We want a pocket quadcopter for selfies: four rotors, folds up, flown from a phone, with a small video camera. The customer supplies accessories to one of the big phone makers and faces price talks every year. They want 100,000 a year at about 13 dollars ex works with battery, and there has to be room for the price to come down later.

Folded, it should take no more room than a thick phone: 160 x 80 mm and 35 mm high. Keep it under 100 g. The battery must charge on their existing 3.7 V charger and come out with bare hands. It should hover on about 18 W and fly for 0.09 hours, so 5.4 minutes. It has to hold its height by itself and send video over 20 m in the open. You aim the camera by hand, from level to at least 25° down. It's for indoors and calm air outside. People will drop it from a table onto a wooden floor, and they'll push an open arm the wrong way: 8 N at the rotor's centre mustn't damage anything. If a propeller is blocked, all the motors have to stop within half a second.

You know our shop: we mould and assemble plastic toys. Thin edges under 0.35 mm don't fill in our tools. Final assembly is people with electric screwdrivers and small hand presses, and nobody solders on that line.

---

**What the pocket and the charger allow**

I set the rated mass at 75 g. Each rotor then lifts 0.075 x 9.81 / 4 = 0.184 N in hover. Flight takes 18 W x 0.09 h = 1.62 Wh, or 0.44 Ah at 3.7 V. A single 550 mAh lithium polymer cell, 17 x 54 x 8.5 mm and 14.5 g, leaves a fifth in reserve.

The hard part is rotor area. Four fixed rotors within an 80 mm width could be only 40 mm across. Ideal hover power goes with 1/diameter, so against 67.6 mm rotors they would need 1.7 times the power, about 30 W. The rotors must swing out.

**Arms that fold into the flanks**

Arms folded flat over the body lose on height. An arm with its propeller is 19.3 mm high, which leaves 15.7 mm of the 35. Cell, board and motor sockets take 8.5 + 0.8 + 4.8 = 14.1 mm of that, and 1.6 mm can't hold the walls and feet.

So the arms fold sideways under the roof, into open flanks beside a narrow waist. The pivots stand at x ±27, y ±51, and each rotor is 42.5 mm out. Open, the arms point 13° ahead of or behind square, and the propeller tips clear the flank by 2.2 mm. The front arms fold first, by 114°, and the rear ones by 102°. The two rotor axes on a side end up 20 mm apart, and the blades pass about 0.6 mm from each other.

**Small motors turning large propellers**

Brushless motors would be more efficient, but each needs a three-phase driver. At 13 dollars I take brushed coreless motors, 7 x 16 mm, with one transistor each.

Driving the propeller directly fails on heat. Hover needs an estimated 1.6 mN m per rotor. At 0.54 mN m per ampere plus 0.1 A idle, that is 3.1 A, and 3.1² x 0.42 ohm = 4 W lost in each motor. An 8:21 gear at 90% brings it to 1.35 A and 0.8 W.

The motor lies along a 10 mm tube and drives a crown wheel on the upright shaft. At the rotor's 2.4 mN m peak the motor gives 2.4 / (2.625 x 0.9) = 1.0 mN m, at 2 A.

Full speed is 16,000 rpm against 13,400 in hover, so thrust rises by (16,000 / 13,400)² = 1.43. That speed needs 2.38 V of back-EMF, 0.95 V for motor and leads and 0.58 V for the shared supply: 3.9 V at the cell. The margin shrinks as the cell empties, to an estimated 1.25 at 3.5 V.

**Keeping a 0.3 mm module in mesh**

If arm and cover located the gears, two thin mouldings would set the mesh. Instead one nylon carrier holds the motor and both bronze bushes. The 304 steel shaft runs at 1.46 mm in 1.5 mm bores. Its collar bears the lift on the upper bush. Pushed down, the wheel's hub meets the lower bush after 0.04 mm, before the 0.11 mm tip clearance is used up. Bushes cost less than ball bearings and go in with a hand press.

The pinion is nylon and the wheel acetal, so unlike plastics run together.

**Holding the arm open**

Steel springs and balls would add loose pieces at four pivots. I cut a finger free in the lower shell's floor instead: 14.5 mm long, 5.2 wide and 1.7 thick. Its ridge clicks into notches under the arm's eye. At 5.6 N/mm it stays bent 0.3 mm and presses with 1.7 N. On a 45° flank at a mean radius of 4.4 mm that gives 7.5 mN m before friction, three times the rotor's peak torque. ABS relaxes under a lasting bend, so what remains after long storage has to be tested. In passing it bends 0.85 mm: 4.8 N x 13.75 mm / 2.5 mm³ = 26 MPa at the root, under ABS's yield of about 40 MPa. The slits' sharp corners there must still be rounded, and repeated folding tried.

For the wrong-way push, a spur under the arm meets a toe on the floor. The force there is 8 x 42.5 / 5.3 = 64 N on 1.8 x 1.3 mm, or 27 MPa.

**One arm for four corners**

At 100,000 a year every plastic piece is injection moulded. The arm has folded notches on both sides, so one set of arm, covers, carrier and gears fits all corners. Of the pieces we make, only propellers and headlight lenses are handed. That makes 15 moulds, most of the arm tools making 400,000 pieces a year.

Shells, arms and battery holder are ABS, for toughness in falls, with walls of about 1 mm and a little draft. The arm's upper cover has a tongue that hooks round the screw well at the root, so that the whole tube carries a blow on the pod. The lenses are clear polycarbonate. The propellers are nylon, with edges of 0.4 mm, just above what our tools fill. The rotor shafts are headed from wire, which suits their number better than turning.

**Battery, boards and leads**

The cell sits in a slotted holder that clicks into the belly. Pinching two grips, 0.5 mm proud of the waist, frees it. Its plug is rated 10 A against 8.3 A at full throttle.

The FR4 flight board, 19.4 x 83 x 0.8 mm, lies over the battery bay. It carries the gyro, a barometer under foam for height hold, and a shunt per motor so that the controller can detect a blocked rotor. The Wi-Fi board and camera are bought. A fork holds the antenna across the nose, 16 mm ahead of the flight board.

The motor leads run round a sleeve in the arm's eye, so they never rub on the post, then in a slack loop to plugs. Motors, lamps, Wi-Fi board and cell have to arrive with plugs already on their leads, so that nobody solders on the line.

The camera turns on two side pins. O-rings squeezed by 0.2 mm hold its angle.

**Assembly and service**

Each arm is built up first: carrier, bushes, wheel, shaft and motor go in as a unit, then the two covers. Radio, flight board, camera and arms go into the lower shell from above. The top shell closes over them with eight screws from below. Feet, propellers and battery follow. Four of those screws are under the glued feet, so opening the body means peeling them off. I accept that for a cleaner belly.

**Check against the brief**

- Folded size: met. 137 mm long at the camera's worst angle, 69 mm over the blades, 30.4 mm high with feet.
- Mass under 100 g: met at the rated 75 g. Adding up the pieces gives nearer 84 g, an estimate and also under the limit, but extra grams cost thrust and flight time.
- 3.7 V charger: the cell's voltage matches. Whether its plug fits the charger, and the charging current suits 550 mAh, is to be tested.
- 18 W: missed as drawn. At the rated 75 g it would be 4.8 A x 3.7 V = 17.8 W, itself to be tested, but at 84 g it is 17.8 x (84 / 75)^1.5 = 21 W. The shells and arms must therefore lose 84 - 75 = 9 g between them. Their walls are only about 1 mm already, so whether and where they can spare it has to be worked out, and it may cost strength in a fall and under the 8 N push.
- 0.09 h: covered by the cell on paper, to be tested. At 21 W it would take 1.9 of the cell's 2.0 Wh and leave hardly any reserve.
- Battery out by hand: pinching the grips frees both latches. The pull against the plug's friction is to be tested.
- Camera: met, 0 to 30°.
- Height hold, steering from a phone, flight in calm air outside and 20 m of video: to be tested.
- 8 N on an open arm: 27 MPa at the toe on paper, against about 40 at yield, to be tested. The load on the pivot post has yet to be worked out.
- Table drop: to be tested.
- Blocked propeller: firmware is to stop all four within 0.2 s, to be tested. Only unplugging the battery isolates the cell.
- Edges of 0.35 mm or more: met on the blades, at 0.4 mm, but missed on the gear teeth. Their tips narrow to 0.15 mm on the wheel and 0.07 mm on the pinion, which our tools don't fill. Both gears therefore come from a moulder of fine gears, which puts two of the 15 moulds out of house and may raise the price. The tips may come out rounded even there, so the mesh has to be tested before release: it decides whether the rotors turn at all.
- 100,000 a year: the moulded and headed pieces suit it.
- No soldering on the line: met, as long as boards and leads are bought with their connectors fitted.
- Screwdrivers and hand presses only: missed. Lenses, lamps, camera module, cell, battery plug, battery lid and feet are glued. They need clicks or screws, or a gluing station that the shop hasn't agreed to yet.
- 13 dollars, with room for later cuts: not costed, which must be done before release. Brushed motors, shared arm pieces and the moulded detent serve it.

Weak spots: thrust margin is thin on a low cell, at 84 g only 1.25 x 75 / 84 = 1.1, so it needs the 9 g out too. The motor plugs are rated 2 A, just what full throttle draws, and must give way to stronger ones. The pinion's teeth are heavily loaded if a rotor stalls; their stress then is still to be calculated. The arms must be folded in order, with the propellers turned in line.

I haven't yet taken the 9 g out of the model that follows. That holds up its release, because it decides the 18 W.

design.py (build123d, millimetres) builds the pieces and their assembly, and ends with product, the parts list, where each made piece names the folder of its shop programs. Its other words: bodies: what moves as one, the first standing still; joins: how the copies of a body hold; joints: a tree, each at 0 in the pose drawn; after: joints that move first; holds_by: the pair that keeps a setting, or hand, or load; lifted: off the floor for this move; stops: copies that meet at the end of a range; couples: gears, screws, belts and cables; followers: pushed along until they touch; cables: drawn only; order: each copy with the way it comes from, and how far; show: about six seconds of the product at work; comes_out: pulls right out; limbs: a latch, tab or flap that bends as part of its piece; yearly: how many are made in a year; spec: the ratings, loads, sizes and flows of such a product; drives: what moves each axis; tools: tool points with their payload; balances: it walks, flies, swims or balances; tolerances: datums, sizes and fits that matter, by piece. Part 1 of 2:

FILE: design.py
"""Foldable selfie quadcopter. +x is its left, the nose points to -y, its feet stand on z = 0."""
import math
from functools import cache
from itertools import accumulate

from build123d import *


# ---- Body
BELLY, FLOOR, SEAM, DECK = 1.0, 2.7, 7.0, 14.4  # underside, top of the floor, joint of the shells, top of the battery bay
WALL, DRAFT, LEAD_IN = 1.0, 0.6, 0.3
SIDE, SIDE_LEAN, EDGE_R = 32.5, 1.2, 1.0  # half width at the seam; the flanks lean in from there, and blend into roof, nose and tail
CROWN = [(66.3, 6), (66.0, 12.5), (64.8, 18.3), (60.6, 23.5), (54.5, 26.4), (44, 28.2), (25, 29.1), (0, 29.3)]  # (y, z) on the middle line
FLANK = [(59.8, 6), (59.5, 12.5), (58.4, 17.2), (55.3, 21.0), (50, 22.8), (41, 23.7), (23, 24.4), (0, 24.6)]  # (y, z) at the flank
CHIN = (11.0, 3.6)  # nose and tail tuck under by so much: on the middle line, at the flank
BAND_W, BAND_LIFT = 24.0, 1.1
BAND_WALL = 1.05  # the band leads the melt from tail to nose
PANEL = [(11, 7.0), (28.1, 20), (28.1, 52.3), (20.6, 55.8), (11, 63.2)]
RECESS = [(15.3, 8.5), (24.4, 15.5), (24.4, 35.3), (15.3, 29.9)]
PANEL_LIFT, RECESS_LIFT = 0.7, 0.3
PANEL_CORE = [(13, 10), (27, 20.6), (27, 44), (13, 53)]  # the panels are cored from below as far as their recesses allow
DEEP_CORE = [(13.6, 30.2), (26.4, 37.8), (26.4, 43.5), (13.6, 51.8)]  # and to an even wall beyond them
EAVES = [(49, 21.6), (30, 22.9), (0, 23.3)]  # (y, z) of the roof's edge over the flank's recess
BUTTON_Y, BUTTON_D, BUTTON_GAP, TONGUE_W, TONGUE_ROOT = 21.3, 11.0, 0.9, 4.6, 12.3
STEM_D = 2.0
NOTCH_W, NOTCH_TOP = 9.4, 17.2
LIGHT_X, LIGHT_Z, LIGHT_W, LIGHT_H = 21.8, 11.2, 15.0, 5.2
WAIST = [(34, -44.8), (15, -44.4), (11.7, -41), (11.7, -30), (13.5, -30), (13.5, 0), (15.4, 4.5), (15.4, 27.5), (17.3, 36.2), (23.5, 42.5), (34, 45.4)]
SPINE_X, RIB = 11.0, 1.05  # middle line of the spine's walls, and their thickness at the joint
FRONT_WING = [(SPINE_X, -42.3), (14, -45.6), (20.5, -45.8)]
REAR_WING = [(SPINE_X, 38.5), (13.5, 42.6), (17.5, 45.2), (21.2, 45.8)]
TOWER_D, TOWER_Z = 11.4, DECK + 0.1
LIP_W, LIP_H = 1.0, 0.7
COLUMN_D, BOSS_D, SPIGOT = 5.0, 3.0, 0.8
END_SCREW = (10.5, 57.5)

# ---- Screws: thread-forming, 1.4 mm
SCREW_D, PILOT_D, CLEAR_D, WELL_D = 1.4, 1.1, 1.5, 3.0
SCREW_L, BOARD_SCREW_L, SCREW_SEAT = 6.0, 4.0, 12.2
FOOT_D = 5.0

# ---- Folds
PIVOT_X, PIVOT_Y, ARM_Z, ARM_L = 27.0, 51.0, 8.0, 42.5
SWEEP, FRONT_FOLD, REAR_FOLD = 13.0, 114.0, 102.0  # the front arms go in first, and deeper, so that the blades pass 0.6 apart
FINGER_L, FINGER_W, SLIT = 14.5, 5.2, 0.9  # the detent's finger, 5.6 N a mm at its ridge
DETENT_OUT, DETENT_CREST, DETENT_RISE, NOTCH_DEPTH = 5.2, 0.4, 0.55, 0.7
PRELOAD = 0.3  # the ridge is drawn so far into the notch's flank: 1.7 N hold the eye up against its tower and the arm against its stop
STOP_FROM, STOP_TO, STOP_T, STOP_TOP = 3.2, 5.4, 1.4, 9.5  # the open arm's stop, measured along the arm
SPUR_W, SPUR_TO, TOE_FROM, TOE_H = 7.0, 6.2, 4.4, 1.5  # a spur under the arm's root meets the stop's toe, so that a push on the pod goes straight into the floor

# ---- Arm: the origin lies where the rotor's axis meets the motor's, and +x points outward
TUBE_D, POD_D, BLEND_R, ARM_WALL = 10.0, 13.0, 22.0, 0.95
KEEL, KEEL_PAD = 5.2, 5.5  # the pod is flat underneath, but lies a little deeper than the tube, for a wall under its bush
EYE_D, EYE_BOTTOM, EYE_TOP, EYE_FLOOR = 10.8, -5.1, TOWER_Z - ARM_Z, 1.7
EYE_PLAY, EYE_SLEEVE, SLEEVE_PLAY, POST_DRAFT = 0.12, 0.9, 0.2, 0.5  # a sleeve carries the arm on its post and keeps the leads off it
COVER_X, ROOT_SCREW_X, ROOT_SEAT = -26.5, -30.5, 3.0
TIE_X, ROOT_WELL_D, ROOT_SPIGOT = -35.0, 5.0, 1.6  # the white cover's tongue hooks round the root cover's screw well
VENTS, VENT_X, VENT_PITCH, VENT_W, VENT_L = 6, -23.6, 2.5, 1.3, 6.8
POD_VENTS = [(30, 3.3, 1.9), (90, 3.3, 2.6), (128, 4.4, 2.7)]  # angle, inner radius, height of the outer end
POD_VENT_W, COLLAR_D, COLLAR_TOP, COLLAR_BORE, COLLAR_FLOOR = 1.2, 5.3, 6.3, 4.1, 5.9
LUG_X, LUG_Y, LUG_D, LUG_H = -5.3, 4.8, 2.1, 2.7
PEG_X, PEG_Y, PEG_W, PEG_T, PEG_H = -3.9, 4.05, 2.0, 1.25, 1.2
TIP_X, TIP_BELOW, TIP_ABOVE = 7.05, (3.15, 2.6), (2.75, 3.7)
TIP_SCREW_D, TIP_SCREW_L, TIP_PILOT_D, TIP_CLEAR_D = 1.2, 5.0, 0.9, 1.25
ROOT_SHOULDER, ROOT_CROWN, ROOT_R = 3.4, 5.2, 1.2  # the root cover's arched top

# ---- Rotor drive
MOTOR_D, MOTOR_L, MOTOR_X, MOTOR_SHAFT_D, MOTOR_SHAFT_L = 7.0, 16.0, -7.3, 0.8, 5.0
MODULE, PINION_Z, WHEEL_Z, SHIFT, THINNING = 0.3, 8, 21, 0.2, 0.03
PINION_D, PINION_ROOT_D, PINION_L, PINION_BORE = MODULE * (PINION_Z + 2 + 2 * SHIFT), 1.7, 3.5, 0.77  # it is pressed on flush with the shaft's end
# Backlash 0.13, and 0.07 with the wheel on its lower bush; contact ratio 1.2 in flight
WHEEL_TEETH = [(3.1, 1.0, 0.19, 0.61), (3.5, 1.05, 0.15, 0.93), (4.0, 1.15, 0.16, 1.1)]  # radius, height of the tip, thickness at the tip and at the root
TOOTH_ROOT, WEB, WHEEL_D, WHEEL_HUB_D = 1.67, 0.8, 8.2, 3.2
PLAY_ABOVE, PLAY_BELOW = 0.05, 0.04  # the shaft's collar bears the lift on the upper bush, the wheel's hub a push on the lower one
CARRIER_D, SLEEVE_L, BULKHEAD, CHEEK_IN, CHEEK_OUT, CHEEK_R = 8.2, 4.5, 1.7, 2.65, 3.75, 2.6
BUSH_D, BUSH_BORE, BUSH_L, FLANGE_D, FLANGE_T = 2.5, 1.5, 1.2, 3.5, 0.6
SHAFT_D, SEAT_D, STUB_D, SHAFT_BOTTOM, SHAFT_TOP = 1.46, 1.6, 1.2, -4.05, 11.2  # the journals pass freely through the wheel; the stub's end stops the propeller
SHOULDER_D, SHOULDER_T = 2.3, 0.45  # the shaft's collar, which also stops its press into the wheel
GROOVE_D, GROOVE_Z, GROOVE_W = 1.0, 9.6, 0.5  # the propeller's nylon closes into this groove of the stub
PRESS, MOTOR_PRESS, CRADLE_PRESS, WHEEL_PRESS, HUB_PRESS = 0.03, 0.07, 0.06, 0.03, 0.05  # the last two over the crests of a knurl
BORE_BAND, MOTOR_SEAT_BAND, KNURL_BAND = [-0.065, 0], [-0.045, 0.045], [0, 0.035]  # limits that keep the press fits tight

# ---- Propeller: heights over the arm's axis
PROP_D, HUB_D, HUB_Z, BLADE_Z, BLADE_T, CAP_TOP = 67.6, 3.6, 6.5, 10.8, 0.7, 13.8
LEAD, ROOT_HALF, WIDEST, TIP_TRAIL, TIP_R = 3.3, 3.4, (8.5, 7.0), 2.9, 1.3
PITCH_ROOT, PITCH_TIP, CAMBER, DROOP = 19.0, 16.0, 0.014, 1.2
EDGE_T = 0.4  # the land at both edges of a blade, the least that fills
AEROFOIL = [(0, EDGE_T), (0.08, 0.62), (0.3, 0.8), (0.7, 0.7), (1, EDGE_T)]  # share of the chord from the leading edge, thickness
PROP_ANGLE = {"front left": 52.5, "rear left": 139.5, "rear right": 46.5, "front right": 135.0}

# ---- Camera: the origin lies on its tilt axis
CAMERA_Y, CAMERA_Z, TILT = -61.3, 11.1, 30.0
DRUM_D, DRUM_W, DRUM_BACK, BEZEL_D, BEZEL_Y, BEZEL_R = 10.8, 8.8, 3.6, 8.0, -7.2, 0.6
LENS_D, SENSOR, SENSOR_T, SENSOR_Y = 5.6, 6.2, 2.8, -0.5
TRUNNION_D, CRADLE_T, HEEL_Y, HEEL_Z = 2.5, 1.1, 6.0, -4.4
RING_CORD, RING_GAP = 1.0, 0.8  # an O-ring 2.5 x 1 on each trunnion is squeezed against its cradle and keeps the tilt
LED_D, LED_X, LED_Y, LED_LEADS = 3.0, 21.0, -57.2, 4.0

# ---- Battery
HOLDER_W, HOLDER_L, HOLDER_Y, HOLDER_WALL, CEILING, BAY_PLAY = 20.0, 65.4, 4.0, 0.95, DECK - WALL, 0.3
GILLS, GILL_PITCH, GILL_W, GILL_L = 8, 7.0, 3.2, 12.0
FRAMES, FRAME_H, LID_T = 3, 1.0, 1.0  # frames between the gills carry the cell clear of them, and the lid
LATCH_Y, LATCH_W, LATCH_X, LATCH_T, BARB, LATCH_HOLE_X, LATCH_PLAY = 16.0, 18.0, 11.2, 0.95, 0.45, 12.35, 0.15
GRIP_W, GRIP_X, GRIP_TOP, GRIP_LEAN = 13.4, 15.9, 5.0, 0.6  # each latch's finger grip stands in a notch of the waist, 0.5 proud of it
CELL_W, CELL_L, CELL_T, CELL_Y = 17.0, 54.0, 8.5, 2.0
PLUG_Y, PLUG_W, PLUG_T, PLUG_BODY_T, PLUG_TOP, BLADE_PITCH, SOCKET_WALL, SOCKET_BOTTOM = 33.6, 6.0, 3.6, 4.2, 17.1, 2.5, 0.8, 13.5
PLUG_LEAD = 0.5  # on both plug and socket: they meet blind, up to 0.5 out of line

# ---- Boards
BOARD_W, BOARD_FRONT, BOARD_REAR, BOARD_R, BOARD_T, BOARD_Z = 19.4, -38.0, 45.0, 1.0, 0.8, 18.0
BOARD_HOLES, BOARD_HOLE_D = [(4.0, -9.5), (0, -28.6), (0, 27.5)], 1.6  # the last takes the push of the battery plug
BOARD_RESTS, REST_D = [(8.4, -16), (8.4, 21), (8.4, 36.5)], 1.6
SWITCH_W, SWITCH_H, PLUNGER_D, PLUNGER_H, SWITCH_TRAVEL, STEM_GAP = 5.1, 1.1, 2.0, 0.4, 0.25, 0.25
MOTOR_SOCKET_X, LIGHT_SOCKET_AT, RADIO_SOCKET_AT, PLUG_GRIP = 4.2, (5.0, -16.0), (-3.6, -10.0), 1.6
MOTOR_SOCKET = (5.9, 4.8, 7.6, 5.0, 0.6)  # JST PH: width, thickness, length, depth of the mouth, wall
LIGHT_SOCKET, RADIO_SOCKET = (4.0, 2.9, 4.25, 3.0, 0.5), (6.0, 2.9, 4.25, 3.0, 0.5)  # JST SH
BATTERY_SOCKET = (PLUG_W + 2 * SOCKET_WALL, PLUG_T + 2 * SOCKET_WALL, BOARD_Z - SOCKET_BOTTOM, PLUG_TOP - SOCKET_BOTTOM + 0.3, SOCKET_WALL)
BAROMETER, BAROMETER_H = (5.6, 1.0), 0.95
FOAM_W, FOAM_T, FOAM_SQUEEZE, FOAM_POST_D = 5.0, 4.0, 0.45, 4.6  # open-cell foam, stuck by its top to a post of the roof; its dry underside presses on the sensor's port
ANTENNA_D, FORK_X, FORK_Y, FORK_L, FORK_Z = 1.0, 6.0, -54.8, 3.0, 19.5  # a fork holds the antenna across the nose, 16 ahead of the flight board's copper
RADIO_Y, RADIO_W, RADIO_L, TAPE_W, TAPE_L, TAPE_T, PAD_R = -42.0, 16.0, 21.0, 14.0, 18.0, 1.0, 1.0

UP = (Align.CENTER, Align.CENTER, Align.MIN)
DOWN = (Align.CENTER, Align.CENTER, Align.MAX)
CORNERS = {"front left": (1, -1), "rear left": (1, 1), "rear right": (-1, 1), "front right": (-1, -1)}
PIVOTS = [(sx * PIVOT_X, sy * PIVOT_Y) for sx, sy in CORNERS.values()]
COLUMNS = PIVOTS + [(sx * END_SCREW[0], sy * END_SCREW[1]) for sx, sy in CORNERS.values()]
BAY_W, BAY_L = HOLDER_W + 2 * BAY_PLAY + 0.3, HOLDER_L + 2 * BAY_PLAY + 0.3
BOARD_TOP = BOARD_Z + BOARD_T
STEM_Z = BOARD_TOP + SWITCH_H + PLUNGER_H + STEM_GAP
BUSH_TOP = CHEEK_OUT + FLANGE_T
CRADLE_X = (DRUM_W + CRADLE_T) / 2 + RING_GAP
LUGS = [(LUG_X, way * LUG_Y) for way in (1, -1)]
MOTOR_CRADLES = [VENT_X + VENT_PITCH * k for k in (1.5, 3.5)]
SHOULDER_TOP = CHEEK_OUT - BUSH_L - PLAY_ABOVE
WHEEL_BOTTOM = PLAY_BELOW - CHEEK_OUT + BUSH_L
HOLDER_FLOOR, HOLDER_TOP = BELLY + WALL, CEILING - 0.05
GRIP_RIDGE = FLOOR + LATCH_PLAY + 0.25
FOAM_Z = BOARD_TOP + BAROMETER_H - FOAM_SQUEEZE


def sin(degrees):
    return math.sin(math.radians(degrees))


def cos(degrees):
    return math.cos(math.radians(degrees))


def tan(degrees):
    return math.tan(math.radians(degrees))


def side_x(z):
    return SIDE - abs(z - SEAM) * tan(SIDE_LEAN)


JAMB_Y = PIVOT_Y + (side_x(ARM_Z) - PIVOT_X) * tan(SWEEP) + TUBE_D / 2 / cos(SWEEP) + 0.05  # end of the flank's recess, which backs up the open arm's stop
FINGER_Y, FINGER_TIP = PIVOT_Y + 0.1, PIVOT_X - 3.65
NOTCH_HALF = (FRONT_FOLD - REAR_FOLD) / 2 + 1  # degrees: each notch takes the front fingers' wider ridge
RIDGE_H = ARM_Z + EYE_BOTTOM - FLOOR + DETENT_RISE + PRELOAD


# ---- Shapes that several pieces use
def pin(d, z0, z1, at=(0, 0), draft=DRAFT):
    """A round boss or hole from its root at z0 to its end at z1, where it is d across."""
    way = Plane((*at, z0), z_dir=(0, 0, z1 - z0))
    return Solid.make_cone(d / 2 + abs(z1 - z0) * tan(draft), d / 2, abs(z1 - z0), way) if draft else Solid.make_cylinder(d / 2, abs(z1 - z0), way)


def lead_in(d, z, way, at=(0, 0), depth=LEAD_IN):
    """The chamfer at the mouth of a bore that runs from z upward (1) or downward (-1)."""
    return Solid.make_cone(d / 2 + depth, d / 2, depth, Plane((*at, z), z_dir=(0, 0, way)))


def stud(d, z0, z1, at, r):
    """A boss that rises to z1, with its end rounded."""
    boss = pin(d, z0, z1, at)
    return boss.fillet(r, [boss.edges().sort_by(Axis.Z)[-1]])


def grown(points, by):
    """The polygon with each side moved outward."""
    corners = [Vector(*p) for p in points]
    turn = math.copysign(1, sum(a.cross(b).Z for a, b in zip(corners, corners[1:] + corners[:1])))
    normals = [(b - a).normalized().cross(Vector(0, 0, turn)) for a, b in zip(corners, corners[1:] + corners[:1])]
    return [tuple(p + (m + n) * (by / (1 + m.dot(n))))[:2] for p, m, n in zip(corners, normals[-1:] + normals, normals)]


def prism(points, z0, z1, draft=DRAFT, plane=Plane.XY):
    """A drafted rib, pad or pocket from its root at z0 to its end at z1, where it has this outline."""
    ends = ((grown(points, abs(z1 - z0) * tan(draft)), z0), (points, z1))
    return Solid.make_loft([Wire.make_polygon([plane.from_local_coords((*p, z)) for p in outline]) for outline, z in ends], ruled=True)


def oblong(width, length, x=0.0, y=0.0):
    return [(x + a * width / 2, y + b * length / 2) for a, b in ((-1, -1), (1, -1), (1, 1), (-1, 1))]


def strip(path, width):
    """The outline of a wall along the path."""
    points = [Vector(*p) for p in path]
    normals = [(b - a).normalized().cross(Vector(0, 0, 1)) for a, b in zip(points, points[1:])]
    shifts = [(m + n) * (width / 2 / (1 + m.dot(n))) for m, n in zip(normals[:1] + normals, normals + normals[-1:])]
    return [tuple(p + s)[:2] for p, s in zip(points, shifts)] + [tuple(p - s)[:2] for p, s in zip(points, shifts)][::-1]


def both_sides(shape):
    return [shape, shape.mirror(Plane.YZ)]


def four_corners(shape):
    return both_sides(shape) + both_sides(shape.mirror(Plane.XZ))


def body_row(x):
    """The body's half profile at x: it falls away from the middle line as a parabola."""
    return [Vector(*c) + (Vector(*f) - Vector(*c)) * (x / SIDE) ** 2 for c, f in zip(CROWN, FLANK)]


@cache
def skin(lift):
    """The crowned body above the seam, with its surface lifted outward."""
    whole = lambda row: row + [Vector(-p.X, p.Y) for p in row[-2::-1]]
    middle = whole(body_row(0))
    steps = [0, *accumulate((b - a).length for a, b in zip(middle, middle[1:]))]
    ends, sections = [Vector(-0.02, 1), Vector(-0.02, -1)], []
    for x in (-SIDE - 2, 0, SIDE + 2):
        points = whole(body_row(x))
        line = Edge.make_spline(points, ends, parameters=steps, scale=False)
        points = [p + line.tangent_at(p).cross(Vector(0, 0, lift)) for p in points]
        line = Edge.make_spline(points, ends, parameters=steps, scale=False)
        sections.append(Plane.YZ.offset(x) * Wire([line, Edge.make_line(points[-1], points[0])]))
    return Solid.make_loft(sections)


@cache
def hull(inset, bottom):
    """The body below the seam: nose and tail tuck under, most in the middle."""
    sections = []
    for x in (-SIDE - 2, 0, SIDE + 2):
        share = (x / SIDE) ** 2
        y, chin = body_row(x)[0].X - inset, CHIN[0] + (CHIN[1] - CHIN[0]) * share
        arc = [Vector(y - 0.03, SEAM), Vector(y - 0.22 * chin * (1.2 - share), bottom + 0.25 * (SEAM - bottom)), Vector(y - chin + 0.6 * inset, bottom)]
        tail, nose = Edge.make_bezier(*arc), Edge.make_bezier(*[Vector(-p.X, p.Y) for p in arc[::-1]])
        sections.append(Plane.YZ.offset(x) * Wire([tail, Edge.make_line(tail @ 1, nose @ 0), nose, Edge.make_line(nose @ 1, tail @ 0)]))
    return Solid.make_loft(sections)


def plan(inset, z0, z1):
    """The body's outline at the seam, moved inward, from z0 to z1."""
    with BuildPart() as slab:
        with BuildSketch(Plane.XY.offset(z0)):
            with BuildLine():
                middle, corner = CROWN[0][0] - inset, body_row(SIDE + 2)[0].X - inset
                for way in (1, -1):
                    Bezier((-SIDE - 2, way * corner), (0, way * (2 * middle - corner)), (SIDE + 2, way * corner))
                    Line((way * (SIDE + 2), -corner), (way * (SIDE + 2), corner))
            make_face()
        extrude(amount=z1 - z0, dir=(0, 0, 1))
    return slab.part


def between_flanks(inset, z0, z1):
    """The room between the two leaning flanks, from z0 to z1."""
    return prism([(-side_x(z0) + inset, z0), (side_x(z0) - inset, z0), (side_x(z1) - inset, z1), (-side_x(z1) + inset, z1)], -90, 90, 0, Plane.XZ)


def blended(body, z0, z1):
    """The body between the flanks, from z0 to z1, with its edges on them rounded, except along the seam."""
    body = (body & between_flanks(0, z0, z1)).solid()
    return body.fillet(EDGE_R, [edge for edge in body.edges() if min(abs(v.X) for v in edge.vertices()) > SIDE - 1 and abs(edge.center().Z - SEAM) > 0.5])


def panel_cores(grow=0.0):
    """The hollows under the four panels."""
    steps = ((PANEL_CORE, RECESS_LIFT), (DEEP_CORE, PANEL_LIFT))
    return [four_corners(skin(lift - BAND_WALL + grow) & prism(grown(outline, grow), 20, 30, 1)) for outline, lift in steps]


def band(width):
    return prism(oblong(width - 0.5, 160), 0, 36)


def camera_notch():
    return prism([(-NOTCH_W / 2 - 0.25, 3), (NOTCH_W / 2 + 0.25, 3), (NOTCH_W / 2, NOTCH_TOP), (-NOTCH_W / 2, NOTCH_TOP)], 62, 90, 0, Plane.XZ)


def light_oval(grow, y0, y1, draft):
    """The left headlight's oval along y; it widens toward the nose by draft."""
    with BuildPart() as oval:
        for y in (y0, y1):
            more = grow + (-63 - y) * tan(draft)
            with BuildSketch(Plane.XZ.offset(-y)), Locations((LIGHT_X, LIGHT_Z)):
                Ellipse(LIGHT_W / 2 + more, LIGHT_H / 2 + more)
        loft(ruled=True)
    return oval.part


def spine_wall(front_end=(), rear_end=()):
    return strip([*front_end, *FRONT_WING[::-1], *REAR_WING, *rear_end], RIB)


def trunnion_seats():
    return Solid.make_cylinder(TRUNNION_D / 2 + 0.1, 4 * CRADLE_X, Plane((-2 * CRADLE_X, CAMERA_Y, CAMERA_Z), z_dir=(1, 0, 0)))


# ---- Top shell
@cache
def top_room():
    """The hollow under the roof, with what hangs in it left standing."""
    with BuildPart() as room:
        add(skin(-WALL) & between_flanks(WALL, SEAM - 0.5, 36))
        add(skin(BAND_LIFT - BAND_WALL) & prism(oblong(2 * SPINE_X - 0.1, 160), SEAM - 0.5, 36, 0.1))
        for cores in panel_cores():
            add(cores)
        # Towers over the arms' eyes, and the ribs that close the spine
        for at in PIVOTS:
            add(pin(TOWER_D, 32, TOWER_Z, at) - pin(TOWER_D - 2 * RIB - 0.4, TOWER_Z - 1, 33, at), mode=Mode.SUBTRACT)
            # A cross of ribs braces the boss, which holds the top of the pivot post
            for size in ((TOWER_D - RIB, RIB), (RIB, TOWER_D - RIB)):
                add(prism(oblong(*size, *at), 32, TOWER_Z + 0.2, 0.5) - pin(BOSS_D - 0.4, 0, 33, at, 0), mode=Mode.SUBTRACT)
        into_tower = (PIVOT_X - 3.6, PIVOT_Y - 3.7)
        add(both_sides(prism(spine_wall([(into_tower[0], -into_tower[1])], [into_tower]), 32, TOWER_Z, 0.5)), mode=Mode.SUBTRACT)
        # Screw bosses
        for at in COLUMNS:
            add(pin(BOSS_D, 32, DECK - SPIGOT, at) - pin(PILOT_D - 0.08, DECK - 2, SCREW_SEAT + SCREW_L + 0.8, at), mode=Mode.SUBTRACT)
        # Ribs that close over the camera's trunnions, and the button's stem
        add([rib - trunnion_seats() for rib in both_sides(prism(oblong(CRADLE_T, 9, CRADLE_X, CAMERA_Y - 2), 32, CAMERA_Z + 0.15, 0.5))], mode=Mode.SUBTRACT)
        add(pin(STEM_D, 32, STEM_Z, (0, BUTTON_Y)), mode=Mode.SUBTRACT)
        # Hollow post for the barometer's foam
        add(pin(FOAM_POST_D, 32, FOAM_Z + FOAM_T, BAROMETER) - pin(FOAM_POST_D - 2 * WALL - 0.2, FOAM_Z, 33, BAROMETER), mode=Mode.SUBTRACT)
    return room.part


@cache
def make_top_shell():
    with BuildPart() as shell:
        add(blended(skin(0), SEAM, 36))
        # Raised panels, each with a shallow recess, and the band between them
        panel = (skin(PANEL_LIFT) & prism(PANEL, 12, 32, 0)) - (prism(RECESS, 20, 33, 0) - skin(RECESS_LIFT))
        add(four_corners(panel))
        add(skin(BAND_LIFT) & band(BAND_W))
        add(between_flanks(0, SEAM, 36), mode=Mode.INTERSECT)
        add(top_room(), mode=Mode.SUBTRACT)
        # The flanks are open for the arms and propellers
        for way in (1, -1):
            with BuildSketch(Plane.YZ.offset(way * (SIDE - 2))):
                with BuildLine():
                    half = [(EAVES[0][0] + 0.1, TOWER_Z), (JAMB_Y - 0.1, TOWER_Z), (JAMB_Y + 0.06, SEAM - 2)]
                    Polyline(EAVES[0], *half, *[(-y, z) for y, z in half[::-1]], (-EAVES[0][0], EAVES[0][1]))
                    Spline(*EAVES, *[(-y, z) for y, z in EAVES[-2::-1]])
                make_face()
            add(extrude(amount=way * 4, mode=Mode.PRIVATE) - [pin(TOWER_D, 32, TOWER_Z, at) for at in PIVOTS], mode=Mode.SUBTRACT)
        # Keyhole slot round the button's tongue
        with BuildSketch(Plane.XY.offset(27)):
            for grow, mode in ((BUTTON_GAP, Mode.ADD), (0, Mode.SUBTRACT)):
                with Locations((0, BUTTON_Y)):
                    Circle(BUTTON_D / 2 + grow, mode=mode)
                    Rectangle(TONGUE_W + 2 * grow, BUTTON_Y - TONGUE_ROOT, align=(Align.CENTER, Align.MAX), mode=mode)
        extrude(amount=5, mode=Mode.SUBTRACT)
        add(camera_notch(), mode=Mode.SUBTRACT)
        add(both_sides(light_oval(0, -58.5, -90, 1)), mode=Mode.SUBTRACT)
    return shell.part


# ---- Lower shell
def fold_stop(fold):
    """The left rear wing's end, cut square to an arm that has swung so far."""
    along = Vector(cos(SWEEP - fold), sin(SWEEP - fold))
    across = Vector(along.Y, -along.X)
    edge = Vector(PIVOT_X, PIVOT_Y) + across * (TUBE_D / 2 + 0.02)
    corners = [edge + along * a - across * b for a, b in ((3, 0), (9, 0), (9, 3), (3, 3))]
    return prism(grown([tuple(p)[:2] for p in corners], -(ARM_Z - FLOOR) * tan(DRAFT)), DECK + 1, FLOOR)


def open_stop():
    """The buttress that the open left rear arm lies against."""
    face = TUBE_D / 2 + 0.02 + (STOP_TOP - ARM_Z) * tan(DRAFT)
    outline = oblong(STOP_TO - STOP_FROM, STOP_T, (STOP_FROM + STOP_TO) / 2, face + STOP_T / 2)
    return prism(outline, FLOOR - 0.5, STOP_TOP).moved(Location((PIVOT_X, PIVOT_Y, 0), SWEEP))


def stop_toe():
    """The toe of that buttress: it reaches under the arm, to the side of its spur."""
    face = SPUR_W / 2 + 0.05
    outline = oblong(SPUR_TO - TOE_FROM, 2 * STOP_T, (TOE_FROM + SPUR_TO) / 2, face + STOP_T)
    return prism(outline, FLOOR - 0.5, FLOOR + TOE_H).moved(Location((PIVOT_X, PIVOT_Y, 0), SWEEP))


def battery_bay(grow=0.0):
    return prism(oblong(BAY_W - 0.26 + 2 * grow, BAY_L - 0.26 + 2 * grow, 0, HOLDER_Y), 0, CEILING + grow)


def latch_windows():
    return prism(oblong(2 * LATCH_HOLE_X - 0.24, LATCH_W + 2 * BAY_PLAY + 0.2, 0, LATCH_Y), 0, CEILING - 0.02)


def finger_notches():
    """The waist is cut through beside each latch, so that the fingers can follow the battery out."""
    return prism(oblong(2 * GRIP_X + 4, GRIP_W + 2 * BAY_PLAY, 0, LATCH_Y), 0, FLOOR + 1)


def camera_sill():
    """The notch in the chin, whose sloping floor stops the lens barrel."""
    return Pos(0, CAMERA_Y, CAMERA_Z) * Rot(TILT, 0, 0) * prism(oblong(NOTCH_W, 12, 0, -8.5), 4, 0.07 - BEZEL_D / 2, 1)


def detent_ridge(first, last, width, height, z):
    """A radial ridge with flanks of 45 degrees and its crest at z + height. Its two flanks are turned apart, to the angles first and last."""
    foot = width / 2 + height + 0.2
    corners = ((first, -foot, z - 0.2), (last, foot, z - 0.2), (last, width / 2, z + height), (first, -width / 2, z + height))
    return Solid.make_loft([Wire.make_polygon([Vector(r, y, h).rotate(Axis.Z, angle) for angle, y, h in corners]) for r in (COLUMN_D / 2 - 0.5, EYE_D / 2 + 0.5)], ruled=True)


def finger():
    return prism(oblong(2 * FINGER_L, FINGER_W, FINGER_TIP - FINGER_L, FINGER_Y), -1, FLOOR + 2, 0)


def finger_ridge(fold):
    """The left rear ridge: one flank holds the arm open and the other folded, so it is wider by what the arm swings further."""
    lead = 180 + SWEEP + NOTCH_HALF
    ridge = detent_ridge(lead - fold + REAR_FOLD, lead, DETENT_CREST, RIDGE_H, FLOOR) & pin(2 * DETENT_OUT, 0, FLOOR + 2)
    return Pos(PIVOT_X, PIVOT_Y) * ridge & finger()


def within_chin(ribs):
    """Ribs that stand on the sloping chin end inside its wall."""
    room = hull(WALL / 2, FLOOR - WALL) + prism(oblong(90, 160), SEAM - 0.2, 36, 0)
    return [rib & room for rib in ribs]


@cache
def make_lower_shell():
    with BuildPart() as shell:
        add(blended(hull(0, BELLY - 0.1), BELLY, SEAM + 1))
        # Lip inside the top shell's nose and tail, and the tray within
        add(plan(WALL + 0.25, SEAM, SEAM + LIP_H) & prism(oblong(2 * PIVOT_X, 160), SEAM - 1, SEAM + 2, 0))
        add([hull(WALL + 0.25 + LIP_W + 0.1, FLOOR) & prism(oblong(2 * (SIDE - WALL) - 0.3, 160), SEAM + 3, 2), plan(WALL + 0.25 + LIP_W, SEAM, SEAM + 2)], mode=Mode.SUBTRACT)
        add(prism(oblong(90, 2 * JAMB_Y), SEAM + 3, FLOOR, 2), mode=Mode.SUBTRACT)
        add(both_sides(prism(WAIST, 0, SEAM, 0)), mode=Mode.SUBTRACT)
        # Spine walls, whose ends stop the folded arms, the open arms' stops, and the battery bay
        wall = prism(spine_wall([(22.5, FRONT_WING[-1][1])], [(23, REAR_WING[-1][1])]), FLOOR - 0.5, DECK)
        add(both_sides(wall - fold_stop(REAR_FOLD) - fold_stop(FRONT_FOLD).mirror(Plane.XZ)))
        add(within_chin(four_corners(open_stop())))
        add(within_chin(four_corners(stop_toe())))
        add(prism(oblong(2 * SPINE_X, BAY_L + 2 * WALL - 0.26, 0, HOLDER_Y), FLOOR - 0.5, DECK))
        add([battery_bay(), latch_windows(), finger_notches()], mode=Mode.SUBTRACT)
        add(prism(oblong(PLUG_W + 2 * SOCKET_WALL + 0.6, PLUG_T + 2 * SOCKET_WALL + 0.6, 0, PLUG_Y), CEILING - 1, DECK + 1, 0), mode=Mode.SUBTRACT)
        # Hollow screw columns; the four outer ones are the arms' pivots
        for at in COLUMNS:
            column = pin(COLUMN_D, FLOOR - 0.5, DECK, at, POST_DRAFT)
            add(column.chamfer(LEAD_IN, None, [column.edges().sort_by(Axis.Z)[-1]]))
            add([pin(WELL_D, 0, SCREW_SEAT, at, 0.5), pin(CLEAR_D, 0, DECK, at, 0), pin(BOSS_D + 0.15, DECK + 1, DECK - SPIGOT, at)], mode=Mode.SUBTRACT)
        # Bosses and rests for the board
        add([rest for at in BOARD_RESTS for rest in both_sides(pin(REST_D, DECK - 0.5, BOARD_Z, at))])
        for at in BOARD_HOLES:
            add(pin(BOSS_D, DECK - 0.5, BOARD_Z, at))
            add(pin(PILOT_D, BOARD_Z, BOARD_TOP - BOARD_SCREW_L - 0.5, at, 0), mode=Mode.SUBTRACT)
        # Detent fingers, cut free in the floor, each with a ridge under the arm's eye
        with BuildSketch(mode=Mode.PRIVATE) as window, Locations((FINGER_TIP - (FINGER_L - SLIT) / 2, FINGER_Y)):
            RectangleRounded(FINGER_L + SLIT, FINGER_W + 2 * SLIT, 0.9 * SLIT)
        slit = extrude(window.sketch, FLOOR + 0.1, mode=Mode.PRIVATE)
        add(four_corners(slit - finger()), mode=Mode.SUBTRACT)
        add(both_sides(finger_ridge(REAR_FOLD)) + both_sides(finger_ridge(FRONT_FOLD).mirror(Plane.XZ)))
        # The camera's cradles with a gusset each, its level stop and its notch
        add(within_chin([rib - trunnion_seats() for rib in both_sides(prism(oblong(CRADLE_T, 4.6, CRADLE_X, CAMERA_Y), FLOOR - 0.5, CAMERA_Z - 0.15))]))
        add(within_chin(both_sides(prism(oblong(2.6, WALL, CRADLE_X + 1.3, CAMERA_Y), FLOOR - 0.5, CAMERA_Z - TRUNNION_D + 0.8))))
        add(prism(oblong(4, WALL, 0, CAMERA_Y + HEEL_Y - 0.7), FLOOR - 0.5, CAMERA_Z + HEEL_Z - 0.02))
        add(camera_sill(), mode=Mode.SUBTRACT)
        # The fork that grips the antenna
        add(prism(oblong(WALL, FORK_L, FORK_X, FORK_Y), FLOOR - 0.5, FORK_Z + ANTENNA_D))
        add(prism(oblong(3, ANTENNA_D - 0.05, FORK_X, FORK_Y), FORK_Z + 2, FORK_Z - ANTENNA_D / 2), mode=Mode.SUBTRACT)
    return shell.part


# ---- Battery holder
def latch_outline(grow=0.0):
    """The latch seen from the side: (y, z)."""
    return [(LATCH_Y + way * (LATCH_W / 2 + grow + (z - BELLY) * tan(DRAFT)), z) for way, z in ((-1, 0), (1, 0), (1, DECK), (-1, DECK))]


def finger_grip():
    """The left latch's grip. Its upper face leans in, so that pinching fingers draw the battery down."""
    with BuildPart() as grip:
        for z, back, narrow in ((BELLY, 0.05, 0.1), (GRIP_RIDGE, 0, 0), (GRIP_TOP, GRIP_LEAN, 0.1)):
            with BuildSketch(Plane.XY.offset(z)), Locations((LATCH_X + LATCH_T / 2, LATCH_Y)):
                Rectangle(GRIP_X - back - LATCH_X - LATCH_T / 2, GRIP_W - narrow, align=(Align.MIN, Align.CENTER))
        loft(ruled=True)
        inner, outer = LATCH_HOLE_X + BARB + 0.1, GRIP_X - GRIP_LEAN - WALL
        add(prism(oblong(outer - inner, GRIP_W - 2 * WALL - 0.2, (inner + outer) / 2, LATCH_Y), GRIP_TOP + 1, HOLDER_FLOOR), mode=Mode.SUBTRACT)
    return grip.part


def holder_room(inset=0.0):
    return prism(oblong(HOLDER_W - 2 * (HOLDER_WALL + inset), HOLDER_L - 2 * (HOLDER_WALL + inset), 0, HOLDER_Y), HOLDER_TOP + 1, HOLDER_FLOOR)


@cache
def make_battery_holder():
    top, floor = HOLDER_TOP, HOLDER_FLOOR
    with BuildPart() as holder:
        add(prism(oblong(HOLDER_W, HOLDER_L, 0, HOLDER_Y), top, BELLY))
        add(holder_room(), mode=Mode.SUBTRACT)
        with BuildSketch(), Locations((0, CELL_Y)), GridLocations(0, GILL_PITCH, 1, GILLS):
            SlotOverall(GILL_L, GILL_W)
        extrude(amount=floor + 1, mode=Mode.SUBTRACT)
        frame = prism(oblong(HOLDER_W - HOLDER_WALL, WALL), floor - 0.5, top - LID_T) - prism(oblong(CELL_W + 0.1, 4), top, floor + FRAME_H)
        with Locations((0, CELL_Y)), GridLocations(0, (GILLS / 2 - 1) * GILL_PITCH, 1, FRAMES):
            add(frame)
        # Latches hang from the rim; their barbs catch on the lower shell's floor at both sides of the grip, and let go when it is pinched
        outer, barb = LATCH_X + LATCH_T, FLOOR + LATCH_PLAY
        profile = [(HOLDER_W / 2 - 0.3, top), (outer - 0.1, top), (outer + 0.02, barb + 3), (LATCH_HOLE_X + BARB, barb + 0.5), (LATCH_HOLE_X + BARB, barb), (outer + 0.02, barb),
                   (outer, BELLY), (LATCH_X + 0.02, BELLY), (LATCH_X - 0.1, top - WALL), (HOLDER_W / 2 - 0.3, top - WALL)]
        add(both_sides(prism(profile, -40, 40, 0, Plane.XZ) & prism(latch_outline(), 0, 20, 0, Plane.YZ)))
        add(both_sides(finger_grip()))
        # Two ribs on the rear wall hold the plug, and carry the lid round it
        add(both_sides(prism(oblong(WALL, PLUG_BODY_T + 0.5, (PLUG_W + WALL) / 2 + 0.14, PLUG_Y + 0.25), floor - 0.5, top - LID_T)))
    return holder.part


@cache
def make_battery_lid():
    with BuildPart() as lid:
        add(holder_room(0.05))
        split(bisect_by=Plane.XY.offset(HOLDER_TOP - LID_T))
        split(bisect_by=Plane.XY.offset(HOLDER_TOP), keep=Keep.BOTTOM)
        add(prism(oblong(PLUG_W + 0.2, 2 * PLUG_BODY_T + 0.2, 0, PLUG_Y + PLUG_BODY_T / 2), HOLDER_TOP - 2, HOLDER_TOP + 1), mode=Mode.SUBTRACT)
    return lid.part


# ---- Arms
@cache
def arm_half(inset):
    """The upper half of tube, blend and ball-shaped pod."""
    tube, pod, blend = TUBE_D / 2 - inset, POD_D / 2 - inset, BLEND_R + inset
    centre = Vector(-math.sqrt((pod + blend) ** 2 - (tube + blend) ** 2), tube + blend)
    meet = centre * (pod / (pod + blend))
    with BuildPart() as half:
        with BuildSketch():
            with BuildLine():
                Polyline((pod, 0), (-ARM_L, 0), (-ARM_L, tube), (centre.X, tube))
                TangentArc((centre.X, tube), meet, tangent=(1, 0))
                ThreePointArc(meet, (0, pod), (pod, 0))
            make_face()
        revolve(axis=Axis.X, revolution_arc=180)
    return half.part


@cache
def keel_half(inset):
    """The lower half, upside down."""
    with BuildPart() as half:
        with BuildSketch(Plane.YZ):
            Ellipse(POD_D / 2 + 0.15 - inset, KEEL - inset)
        extrude(amount=ARM_L + 1, both=True)
        add(arm_half(inset), mode=Mode.INTERSECT)
    return half.part


def eye(inset, height):
    return pin(EYE_D - 2 * inset - 2 * abs(height) * tan(DRAFT), 0, height, (-ARM_L, 0))


def pod_vents():
    vents = []
    for angle, inner, height in POD_VENTS:
        with BuildPart() as vent:
            with BuildSketch(Plane.XY.offset(height)), Locations((inner + 2.5, 0)):
                SlotOverall(5, POD_VENT_W)
            extrude(amount=POD_D / 2 - height, taper=-DRAFT)
            fillet(vent.faces().sort_by(Axis.Z)[0].edges(), 0.4 * POD_VENT_W)
        vents += [vent.part.rotate(Axis.Z, way * angle) for way in (1, -1)]
    return vents


def pod_half(form, collar_top, tip_d, tip_height, bush_play):
    """What the arm and its cover share: shell, collar, lugs, tip boss, the bush's seat and the pod's vents."""
    with BuildPart() as half:
        add(form(0))
        split(bisect_by=Plane.XY.offset(collar_top - 0.1), keep=Keep.BOTTOM)
        add(stud(COLLAR_D, 4.3, collar_top, (0, 0), 0.25))
        add(stud(tip_d, 0, tip_height, (TIP_X, 0), 0.3))
        add(prism(oblong(2.4, 1.6, TIP_X - 1.3), 0, tip_height - 0.4))
        add([stud(LUG_D, 0, LUG_H, at, 0.6) for at in LUGS])
        add(form(ARM_WALL) - pin(FLANGE_D + 2, 7, BUSH_TOP - 0.45), mode=Mode.SUBTRACT)
        add(pin(FLANGE_D + 0.1, 0, BUSH_TOP + bush_play), mode=Mode.SUBTRACT)
        add(pod_vents(), mode=Mode.SUBTRACT)
    return half.part


def motor_cradle(x):
    """A rib round the upper half of the motor's can. The arm's screws squeeze the can between these, so that it cannot turn when the carrier is warm."""
    rib = prism(oblong(WALL, TUBE_D, x), TUBE_D / 2, 0) & arm_half(ARM_WALL / 2)
    return rib - Solid.make_cylinder((MOTOR_D - CRADLE_PRESS) / 2, 4, Plane.YZ.offset(x - 2))


def eye_sleeve(d, z0=EYE_BOTTOM - 1, z1=EYE_TOP - 0.2):
    """A cone about the pivot that tapers as the post does, and is d across at the post's top."""
    return pin(d + 2 * (DECK - ARM_Z - z1) * tan(POST_DRAFT), z0, z1, (-ARM_L, 0), POST_DRAFT)


def lead_notch():
    return prism(oblong(3, 3.2, -ARM_L - EYE_D / 2), 1, -1.8)


@cache
def make_arm():
    floor, bore = EYE_BOTTOM + EYE_FLOOR, COLUMN_D + EYE_PLAY
    with BuildPart() as arm:
        # The lower bush's flange lies on the pod's floor, which takes the push of fitting a propeller
        add(pod_half(keel_half, KEEL_PAD, *TIP_BELOW, 0).mirror(Plane.XY))
        spur = prism(oblong(SPUR_TO, SPUR_W, SPUR_TO / 2 - ARM_L), EYE_BOTTOM / 2, EYE_BOTTOM)
        add(eye(0, EYE_BOTTOM) + spur - arm_half(ARM_WALL).mirror(Plane.XY))
        add(eye(ARM_WALL, floor), mode=Mode.SUBTRACT)
        add(pin(EYE_D - ARM_WALL, floor - 1, floor, (-ARM_L, 0)))
        add(lead_notch(), mode=Mode.SUBTRACT)
        add(eye_sleeve(bore + 2 * EYE_SLEEVE, floor - 0.5))
        add([eye_sleeve(bore, z1=EYE_TOP), lead_in(bore + 0.1, EYE_BOTTOM, 1, (-ARM_L, 0), LEAD_IN + 0.05)], mode=Mode.SUBTRACT)
        # Detent notches under the eye: one for the open arm, one on each side for the folded arm
        for middle in (180, 180 + REAR_FOLD + 2 * NOTCH_HALF, 180 - REAR_FOLD - 2 * NOTCH_HALF):
            notch = detent_ridge(middle - NOTCH_HALF, middle + NOTCH_HALF, DETENT_CREST - 2 * (NOTCH_DEPTH - DETENT_RISE), NOTCH_DEPTH, EYE_BOTTOM)
            add(Pos(-ARM_L, 0) * notch, mode=Mode.SUBTRACT)
        # Cradles and end stop for the motor, screw boss, pegs
        add([motor_cradle(x).mirror(Plane.XY) for x in MOTOR_CRADLES])
        add(prism(oblong(WALL, TUBE_D, MOTOR_X - MOTOR_L - 0.1 - WALL / 2), -5, -2.2) & arm_half(ARM_WALL / 2).mirror(Plane.XY))
        add(pin(BOSS_D - 0.1, -4.5, ROOT_SPIGOT, (ROOT_SCREW_X, 0)))
        add(pin(PILOT_D, ROOT_SEAT, ROOT_SEAT - SCREW_L - 0.6, (ROOT_SCREW_X, 0), 0), mode=Mode.SUBTRACT)
        for way in (1, -1):
            add(prism(oblong(PEG_W, PEG_T + 1, PEG_X, way * (PEG_Y + 0.5)), -4, 0) & keel_half(ARM_WALL / 2).mirror(Plane.XY))
            add(prism(oblong(PEG_W - 0.2, PEG_T, PEG_X, way * (PEG_Y + 0.02)), -0.5, PEG_H) & arm_half(ARM_WALL + 0.05))
        add([pin(TIP_CLEAR_D, -5, 1, (TIP_X, 0), 0), pin(2 * TIP_SCREW_D, -5, -TIP_BELOW[1], (TIP_X, 0))], mode=Mode.SUBTRACT)
    return arm.part


def cross_vents():
    with BuildPart() as vents:
        with BuildSketch(Plane.XY.offset(2)), Locations(*[(VENT_X + k * VENT_PITCH, 0) for k in range(VENTS)]):
            SlotOverall(VENT_L, VENT_W, rotation=90)
        extrude(amount=4)
    return vents.part


@cache
def make_arm_cover():
    with BuildPart() as cover:
        add(pod_half(arm_half, COLLAR_TOP, *TIP_ABOVE, 0.1))
        split(bisect_by=Plane.YZ.offset(COVER_X + 0.03))
        # The tongue that the root cover holds down; its eye ties the two covers together, so that the whole tube bears a blow on the pod
        with BuildSketch():
            bore = TUBE_D / 2 - ARM_WALL
            Polygon((TIE_X, bore - 1), (COVER_X + 1.3, bore - 1), (COVER_X + 1.3, bore + 0.4), (COVER_X + 0.03, bore + 0.4), (COVER_X + 0.03, bore - 0.06), (TIE_X, bore - 0.06), align=None)
        revolve(axis=Axis.X, revolution_arc=180)
        add(pin(ROOT_WELL_D + 0.06, 6, -1, (ROOT_SCREW_X, 0)), mode=Mode.SUBTRACT)
        add([motor_cradle(x) for x in MOTOR_CRADLES])
        add(cross_vents(), mode=Mode.SUBTRACT)
        add([pin(TIP_PILOT_D, -1, TIP_SCREW_L - TIP_BELOW[1] + 0.5, (TIP_X, 0), 0), pin(SHAFT_D + 0.5, 0, 8, draft=0), pin(COLLAR_BORE, 8, COLLAR_FLOOR)], mode=Mode.SUBTRACT)
    return cover.part


@cache
def make_root_cover():
    half, shoulder = TUBE_D / 2, TUBE_D / 2 - ROOT_SHOULDER * tan(DRAFT)
    with BuildPart() as cover:
        with BuildSketch(Plane.YZ.offset(-ARM_L)) as section:
            with BuildLine():
                Polyline((-shoulder, ROOT_SHOULDER), (-half, 0), (half, 0), (shoulder, ROOT_SHOULDER))
                ThreePointArc((shoulder, ROOT_SHOULDER), (0, ROOT_CROWN), (-shoulder, ROOT_SHOULDER))
            make_face()
            fillet(section.vertices().group_by(Axis.Y)[-1], ROOT_R)
        extrude(amount=ARM_L + COVER_X - 0.03, dir=(1, 0, 0))
        add(eye(0, EYE_TOP))
        add([arm_half(ARM_WALL), eye(ARM_WALL, EYE_TOP - EYE_FLOOR)], mode=Mode.SUBTRACT)
        add(eye_sleeve(COLUMN_D + EYE_PLAY + 2 * EYE_SLEEVE + SLEEVE_PLAY, z1=EYE_TOP + 1), mode=Mode.SUBTRACT)
        # Screw well, with a socket for the arm's boss
        at = (ROOT_SCREW_X, 0)
        add(pin(ROOT_WELL_D, 6, 0.05, at) & arm_half(ARM_WALL / 2))
        add([pin(WELL_D - 0.1, 6, ROOT_SEAT, at), pin(CLEAR_D, 0, 6, at, 0), pin(BOSS_D, -1, ROOT_SPIGOT + 0.02, at)], mode=Mode.SUBTRACT)
    return cover.part


# ---- Rotor drive
@cache
def make_carrier():
    front = MOTOR_X + BULKHEAD
    with BuildPart() as carrier:
        with BuildSketch():
            Polygon((MOTOR_X - SLEEVE_L, 0), (CHEEK_R + 1, 0), (CHEEK_R + 1, CARRIER_D / 2 - 0.11), (MOTOR_X, CARRIER_D / 2), (MOTOR_X - SLEEVE_L, CARRIER_D / 2 - 0.05), align=None)
        revolve(axis=Axis.X)
        # Two cheeks with round ends, a flat on each for its bush, and the wheel's room between them
        with BuildSketch(Plane.XY.offset(-5)):
            Polygon((MOTOR_X - 9, -5), (front - 1.6, -5), (front, -3.3), (0, -CHEEK_R), (0, CHEEK_R), (front, 3.3), (front - 1.6, 5), (MOTOR_X - 9, 5), align=None)
            Circle(CHEEK_R)
        extrude(amount=10, mode=Mode.INTERSECT)
        add(prism(oblong(12, 2 * CHEEK_IN), 4, front, 0.5, Plane.YZ), mode=Mode.SUBTRACT)
        add([prism(oblong(8, 12, 1), way * 6, way * CHEEK_OUT, 0) for way in (1, -1)], mode=Mode.SUBTRACT)
        add(pin(BUSH_D - PRESS, -6, 6, draft=0), mode=Mode.SUBTRACT)
        # Seat for a 7 mm motor can
        with BuildSketch():
            end, seat, hole = MOTOR_X - SLEEVE_L, (MOTOR_D - MOTOR_PRESS) / 2, PINION_D / 2 + 0.3
            Polygon((end, 0), (front, 0), (front, hole), (MOTOR_X, hole), (MOTOR_X, seat), (end + 0.4, seat), (end, seat + 0.1), align=None)
        revolve(axis=Axis.X, mode=Mode.SUBTRACT)
    return carrier.part


SHAFT_PROFILE = [(0, SHAFT_BOTTOM), (SHAFT_D / 2 - 0.15, SHAFT_BOTTOM), (SHAFT_D / 2, SHAFT_BOTTOM + 0.3), (SHAFT_D / 2, WHEEL_BOTTOM + 0.2), (SEAT_D / 2, WHEEL_BOTTOM + 0.4),
                 (SEAT_D / 2, SHOULDER_TOP - SHOULDER_T), (SHOULDER_D / 2, SHOULDER_TOP - SHOULDER_T), (SHOULDER_D / 2, SHOULDER_TOP), (SHAFT_D / 2, SHOULDER_TOP),
                 (SHAFT_D / 2, HUB_Z - 0.45), (STUB_D / 2, HUB_Z - 0.2), (STUB_D / 2, SHAFT_TOP - 0.3), (STUB_D / 2 - 0.15, SHAFT_TOP), (0, SHAFT_TOP)]


@cache
def make_rotor_shaft():
    with BuildPart() as shaft:
        with BuildSketch(Plane.XZ):
            Polygon(*SHAFT_PROFILE, align=None)
            with Locations((GROOVE_D / 2, GROOVE_Z)):
                Rectangle(STUB_D, GROOVE_W, align=(Align.MIN, Align.MIN), mode=Mode.SUBTRACT)
        revolve(axis=Axis.Z)
    return shaft.part


@cache
def make_pinion():
    pitch, base = MODULE * PINION_Z / 2, MODULE * PINION_Z / 2 * cos(20)
    involute = lambda r: math.tan(a := math.acos(min(base / r, 1))) - a
    half = lambda r: math.degrees((MODULE * (math.pi / 2 + 2 * SHIFT * tan(20)) - THINNING) / 2 / pitch + involute(pitch) - involute(r))
    point = lambda r, way: (r * cos(half(r)), way * r * sin(half(r)))
    radii = (base, pitch + 0.1, PINION_D / 2)
    with BuildSketch() as tooth:
        with BuildLine():
            for way in (1, -1):
                Line((0, 0), point(base, way))
                ThreePointArc(*[point(r, way) for r in radii])
            ThreePointArc(point(radii[-1], 1), (radii[-1], 0), point(radii[-1], -1))
        make_face()
    with BuildPart() as pinion:
        with BuildSketch():
            Circle(PINION_ROOT_D / 2)
            with PolarLocations(0, PINION_Z, 180):
                add(tooth.sketch)
            Circle(PINION_BORE / 2, mode=Mode.SUBTRACT)
        extrude(amount=PINION_L)
        add(lead_in(PINION_BORE, 0, 1, depth=0.15), mode=Mode.SUBTRACT)
    return pinion.part


@cache
def make_crown_wheel():
    sections = [[(r, -tip / 2, z), (r, tip / 2, z), (r, root / 2, TOOTH_ROOT), (r, -root / 2, TOOTH_ROOT)] for r, z, tip, root in WHEEL_TEETH]
    tooth = Solid.make_loft([Wire.make_polygon(section) for section in sections], ruled=True)
    bore, seat = SEAT_D - WHEEL_PRESS, SHOULDER_TOP - SHOULDER_T
    with BuildPart() as wheel:
        add(pin(WHEEL_D, TOOTH_ROOT, TOOTH_ROOT + WEB))
        add(pin(WHEEL_HUB_D, TOOTH_ROOT + 0.1, WHEEL_BOTTOM))
        with PolarLocations(0, WHEEL_Z):
            add(tooth)
        add([pin(bore, -3, 3, draft=0), pin(SHOULDER_D + 0.1, 3, seat), lead_in(bore, seat, -1, depth=0.15)], mode=Mode.SUBTRACT)
    return wheel.part

def blade_sheet(top, bottom, half=9.0, beyond=1.0):
    """The twisted, cambered sheet that the propeller lies in, between two heights over its middle surface."""
    stations = [(ROOT_HALF, PITCH_ROOT, 0), (PROP_D / 2 + 0.5, PITCH_TIP, DROOP), (PROP_D / 2 + beyond, PITCH_TIP, DROOP)]
    sections = []
    for x, pitch, droop in [(-x, -pitch, droop) for x, pitch, droop in stations[::-1]] + stations:
        arch = lambda lift: [(x, y, BLADE_Z - droop + lift + y * tan(pitch) + CAMBER * half**2 * (-1 if y else 1)) for y in (-half, 0, half)]
        upper, lower = Edge.make_bezier(*arch(top)), Edge.make_bezier(*arch(bottom)[::-1])
        sections.append(Wire([upper, Edge.make_line(upper @ 1, lower @ 0), lower, Edge.make_line(lower @ 1, upper @ 0)]))
    return Solid.make_loft(sections, ruled=True)


def aerofoil(span):
    """The blade's section at this share of its span, a little wider than its outline: the back arches over the sheet's underside."""
    x = ROOT_HALF + span * (PROP_D / 2 + 0.5 - ROOT_HALF)
    slope = tan(PITCH_ROOT) + span * (tan(PITCH_TIP) - tan(PITCH_ROOT))
    trail = WIDEST[1] + (TIP_TRAIL - WIDEST[1]) * (x - WIDEST[0]) / (PROP_D / 2 - 0.3 - WIDEST[0])

    def at(share, height):
        y = LEAD + 0.05 - share * (LEAD + trail + 0.1)
        return x, y, BLADE_Z - span * DROOP + y * slope - CAMBER * y**2 - BLADE_T / 2 + height

    shares = [share for share, _ in AEROFOIL]
    back, face = Edge.make_spline([at(*p) for p in AEROFOIL], parameters=shares), Edge.make_spline([at(share, 0) for share in (1, 0.5, 0)], parameters=[0, 0.5, 1])
    return Wire([back, Edge.make_line(back @ 1, face @ 0), face, Edge.make_line(face @ 1, back @ 0)])


@cache
def make_anticlockwise_propeller():
    blade = [(ROOT_HALF, -LEAD), (WIDEST[0], -WIDEST[1]), (PROP_D / 2 - 0.3, -TIP_TRAIL), (PROP_D / 2, LEAD)]
    with BuildPart() as propeller:
        with BuildSketch() as outline:
            Polygon(*blade, *[(-x, -y) for x, y in blade], align=None)
            fillet([v for v in outline.vertices() if abs(v.X) > ROOT_HALF + 1], TIP_R)
        extrude(amount=20)
        # The square centre, and a blade on each side of it
        centre = blade_sheet(BLADE_T / 2, -BLADE_T / 2) & prism(oblong(2 * ROOT_HALF, PROP_D), 0, 20, 0)
        wing = Solid.make_loft([aerofoil(span) for span in (0, 0.5, 1)])
        add(centre + wing + wing.rotate(Axis.Z, 180), mode=Mode.INTERSECT)
        # Hub with its pointed cap
        with BuildSketch(Plane.XZ):
            r, shoulder = HUB_D / 2, BLADE_Z + 0.9
            with BuildLine():
                Polyline((0, CAP_TOP), (0, HUB_Z), (r - 0.06, HUB_Z), (r, BLADE_Z), (r - 0.02, shoulder), (r - 0.5, shoulder + 0.1))
                ThreePointArc((r - 0.5, shoulder + 0.1), (0.95, CAP_TOP - 0.9), (0.3, CAP_TOP))
                Line((0.3, CAP_TOP), (0, CAP_TOP))
            make_face()
        revolve(axis=Axis.Z)
        add([pin(STUB_D - HUB_PRESS, 0, SHAFT_TOP, draft=0), lead_in(STUB_D - HUB_PRESS, HUB_Z, 1, depth=0.2)], mode=Mode.SUBTRACT)
    return propeller.part


@cache
def make_clockwise_propeller():
    with BuildPart() as propeller:
        add(make_anticlockwise_propeller())
        mirror(about=Plane.XZ, mode=Mode.REPLACE)
    return propeller.part


# ---- Nose
@cache
def make_camera_housing():
    along_y = Plane.XZ  # its z points to the nose
    with BuildPart() as housing:
        with BuildSketch(Plane.YZ):
            Circle(DRUM_D / 2)
            with Locations((0, HEEL_Z)):
                Rectangle(HEEL_Y, WALL, align=(Align.MIN, Align.MIN))
        extrude(amount=DRUM_W / 2 + 1, both=True)
        taper = 8 * tan(1)
        add(prism([(-DRUM_W / 2, 0), (taper - DRUM_W / 2, -8), (DRUM_W / 2 - taper, -8), (DRUM_W / 2, 0), (DRUM_W / 2 - taper, 8), (taper - DRUM_W / 2, 8)], -9, 9, 0), mode=Mode.INTERSECT)
        add(prism(oblong(6, 12, DRUM_BACK + 3, HEEL_Z + WALL + 6), -9, 9, 0, Plane.YZ), mode=Mode.SUBTRACT)
        add(along_y * stud(BEZEL_D - 0.2, 0, -BEZEL_Y, (0, 0), BEZEL_R))
        with Locations(Plane.YZ):
            Cylinder(TRUNNION_D / 2, 2 * CRADLE_X + CRADLE_T + 0.6)
        # Pocket and bore for the camera module
        add([prism(oblong(SENSOR + 0.2, SENSOR + 0.2), -HEEL_Y - 1, -SENSOR_Y, DRAFT, along_y), along_y * pin(LENS_D + 0.05, -1, 9)], mode=Mode.SUBTRACT)
    return housing.part


@cache
def make_left_lens():
    with BuildPart() as lens:
        add((light_oval(-0.08, -55, -70, -0.5) & skin(0.3)) - skin(-WALL - 0.5))
        add((light_oval(0.7, -55, -70, 0.5) & skin(-WALL - 0.05)) - skin(-2 * WALL - 0.05))
        # Socket for a 3 mm LED
        add(Plane.XZ * pin(LED_D + 2.2, 62.1, -LED_Y + 1, (LED_X, LIGHT_Z)))
        add(Plane.XZ * pin(LED_D + 0.06, 55, -LED_Y + 5.25, (LED_X, LIGHT_Z), 0), mode=Mode.SUBTRACT)
    return lens.part


@cache
def make_right_lens():
    with BuildPart() as lens:
        add(make_left_lens())
        mirror(about=Plane.YZ, mode=Mode.REPLACE)
    return lens.part


# ---- Board and pads
@cache
def make_flight_board():
    with BuildPart() as board:
        with BuildSketch():
            with Locations((0, (BOARD_FRONT + BOARD_REAR) / 2)):
                RectangleRounded(BOARD_W, BOARD_REAR - BOARD_FRONT, BOARD_R)
            with Locations(*BOARD_HOLES):
                Circle(BOARD_HOLE_D / 2, mode=Mode.SUBTRACT)
        extrude(amount=BOARD_T)
    return board.part


def pad(width, length, thickness):
    with BuildPart() as foam:
        with BuildSketch():
            RectangleRounded(width, length, PAD_R)
        extrude(amount=thickness)
    return foam.part


def make_barometer_foam():
    return pad(FOAM_W, FOAM_W, FOAM_T)


def make_foam_tape():
    return pad(TAPE_W, TAPE_L, TAPE_T)


# ---- Bought pieces
def make_camera_module():
    with BuildPart() as module:
        with Locations(Plane.XZ.offset(-SENSOR_Y)):
            Box(SENSOR, SENSOR, SENSOR_T, align=DOWN)
            Cylinder(LENS_D / 2, SENSOR_Y - BEZEL_Y - 0.1, align=UP)
        chamfer(module.edges().sort_by(Axis.Y)[0], 0.3)
    return module.part


def make_friction_ring():
    with BuildPart() as ring:
        Torus((TRUNNION_D + RING_CORD) / 2, RING_CORD / 2)
    return ring.part


def make_radio_board():
    with BuildPart() as radio:
        Box(RADIO_W, RADIO_L, BOARD_T, align=UP)
        for y, size in ((4.5, (12, 9, 1.8)), (-2.5, (6, 2.5, 3)), (-6.5, (9, 3, 1.2))):  # shielded radio, serial lead, flat cable's socket
            with Locations((0, y, BOARD_T)):
                Box(*size, align=UP)
    return radio.part


@cache
def make_bush():
    bore, shank, flange = BUSH_BORE / 2, BUSH_D / 2, FLANGE_D / 2
    with BuildPart() as bush:
        with BuildSketch(Plane.XZ):
            Polygon((bore, -BUSH_L), (shank - 0.1, -BUSH_L), (shank, 0.3 - BUSH_L), (shank, 0), (flange, 0), (flange, FLANGE_T), (bore, FLANGE_T), align=None)
        revolve(axis=Axis.Z)
    return bush.part
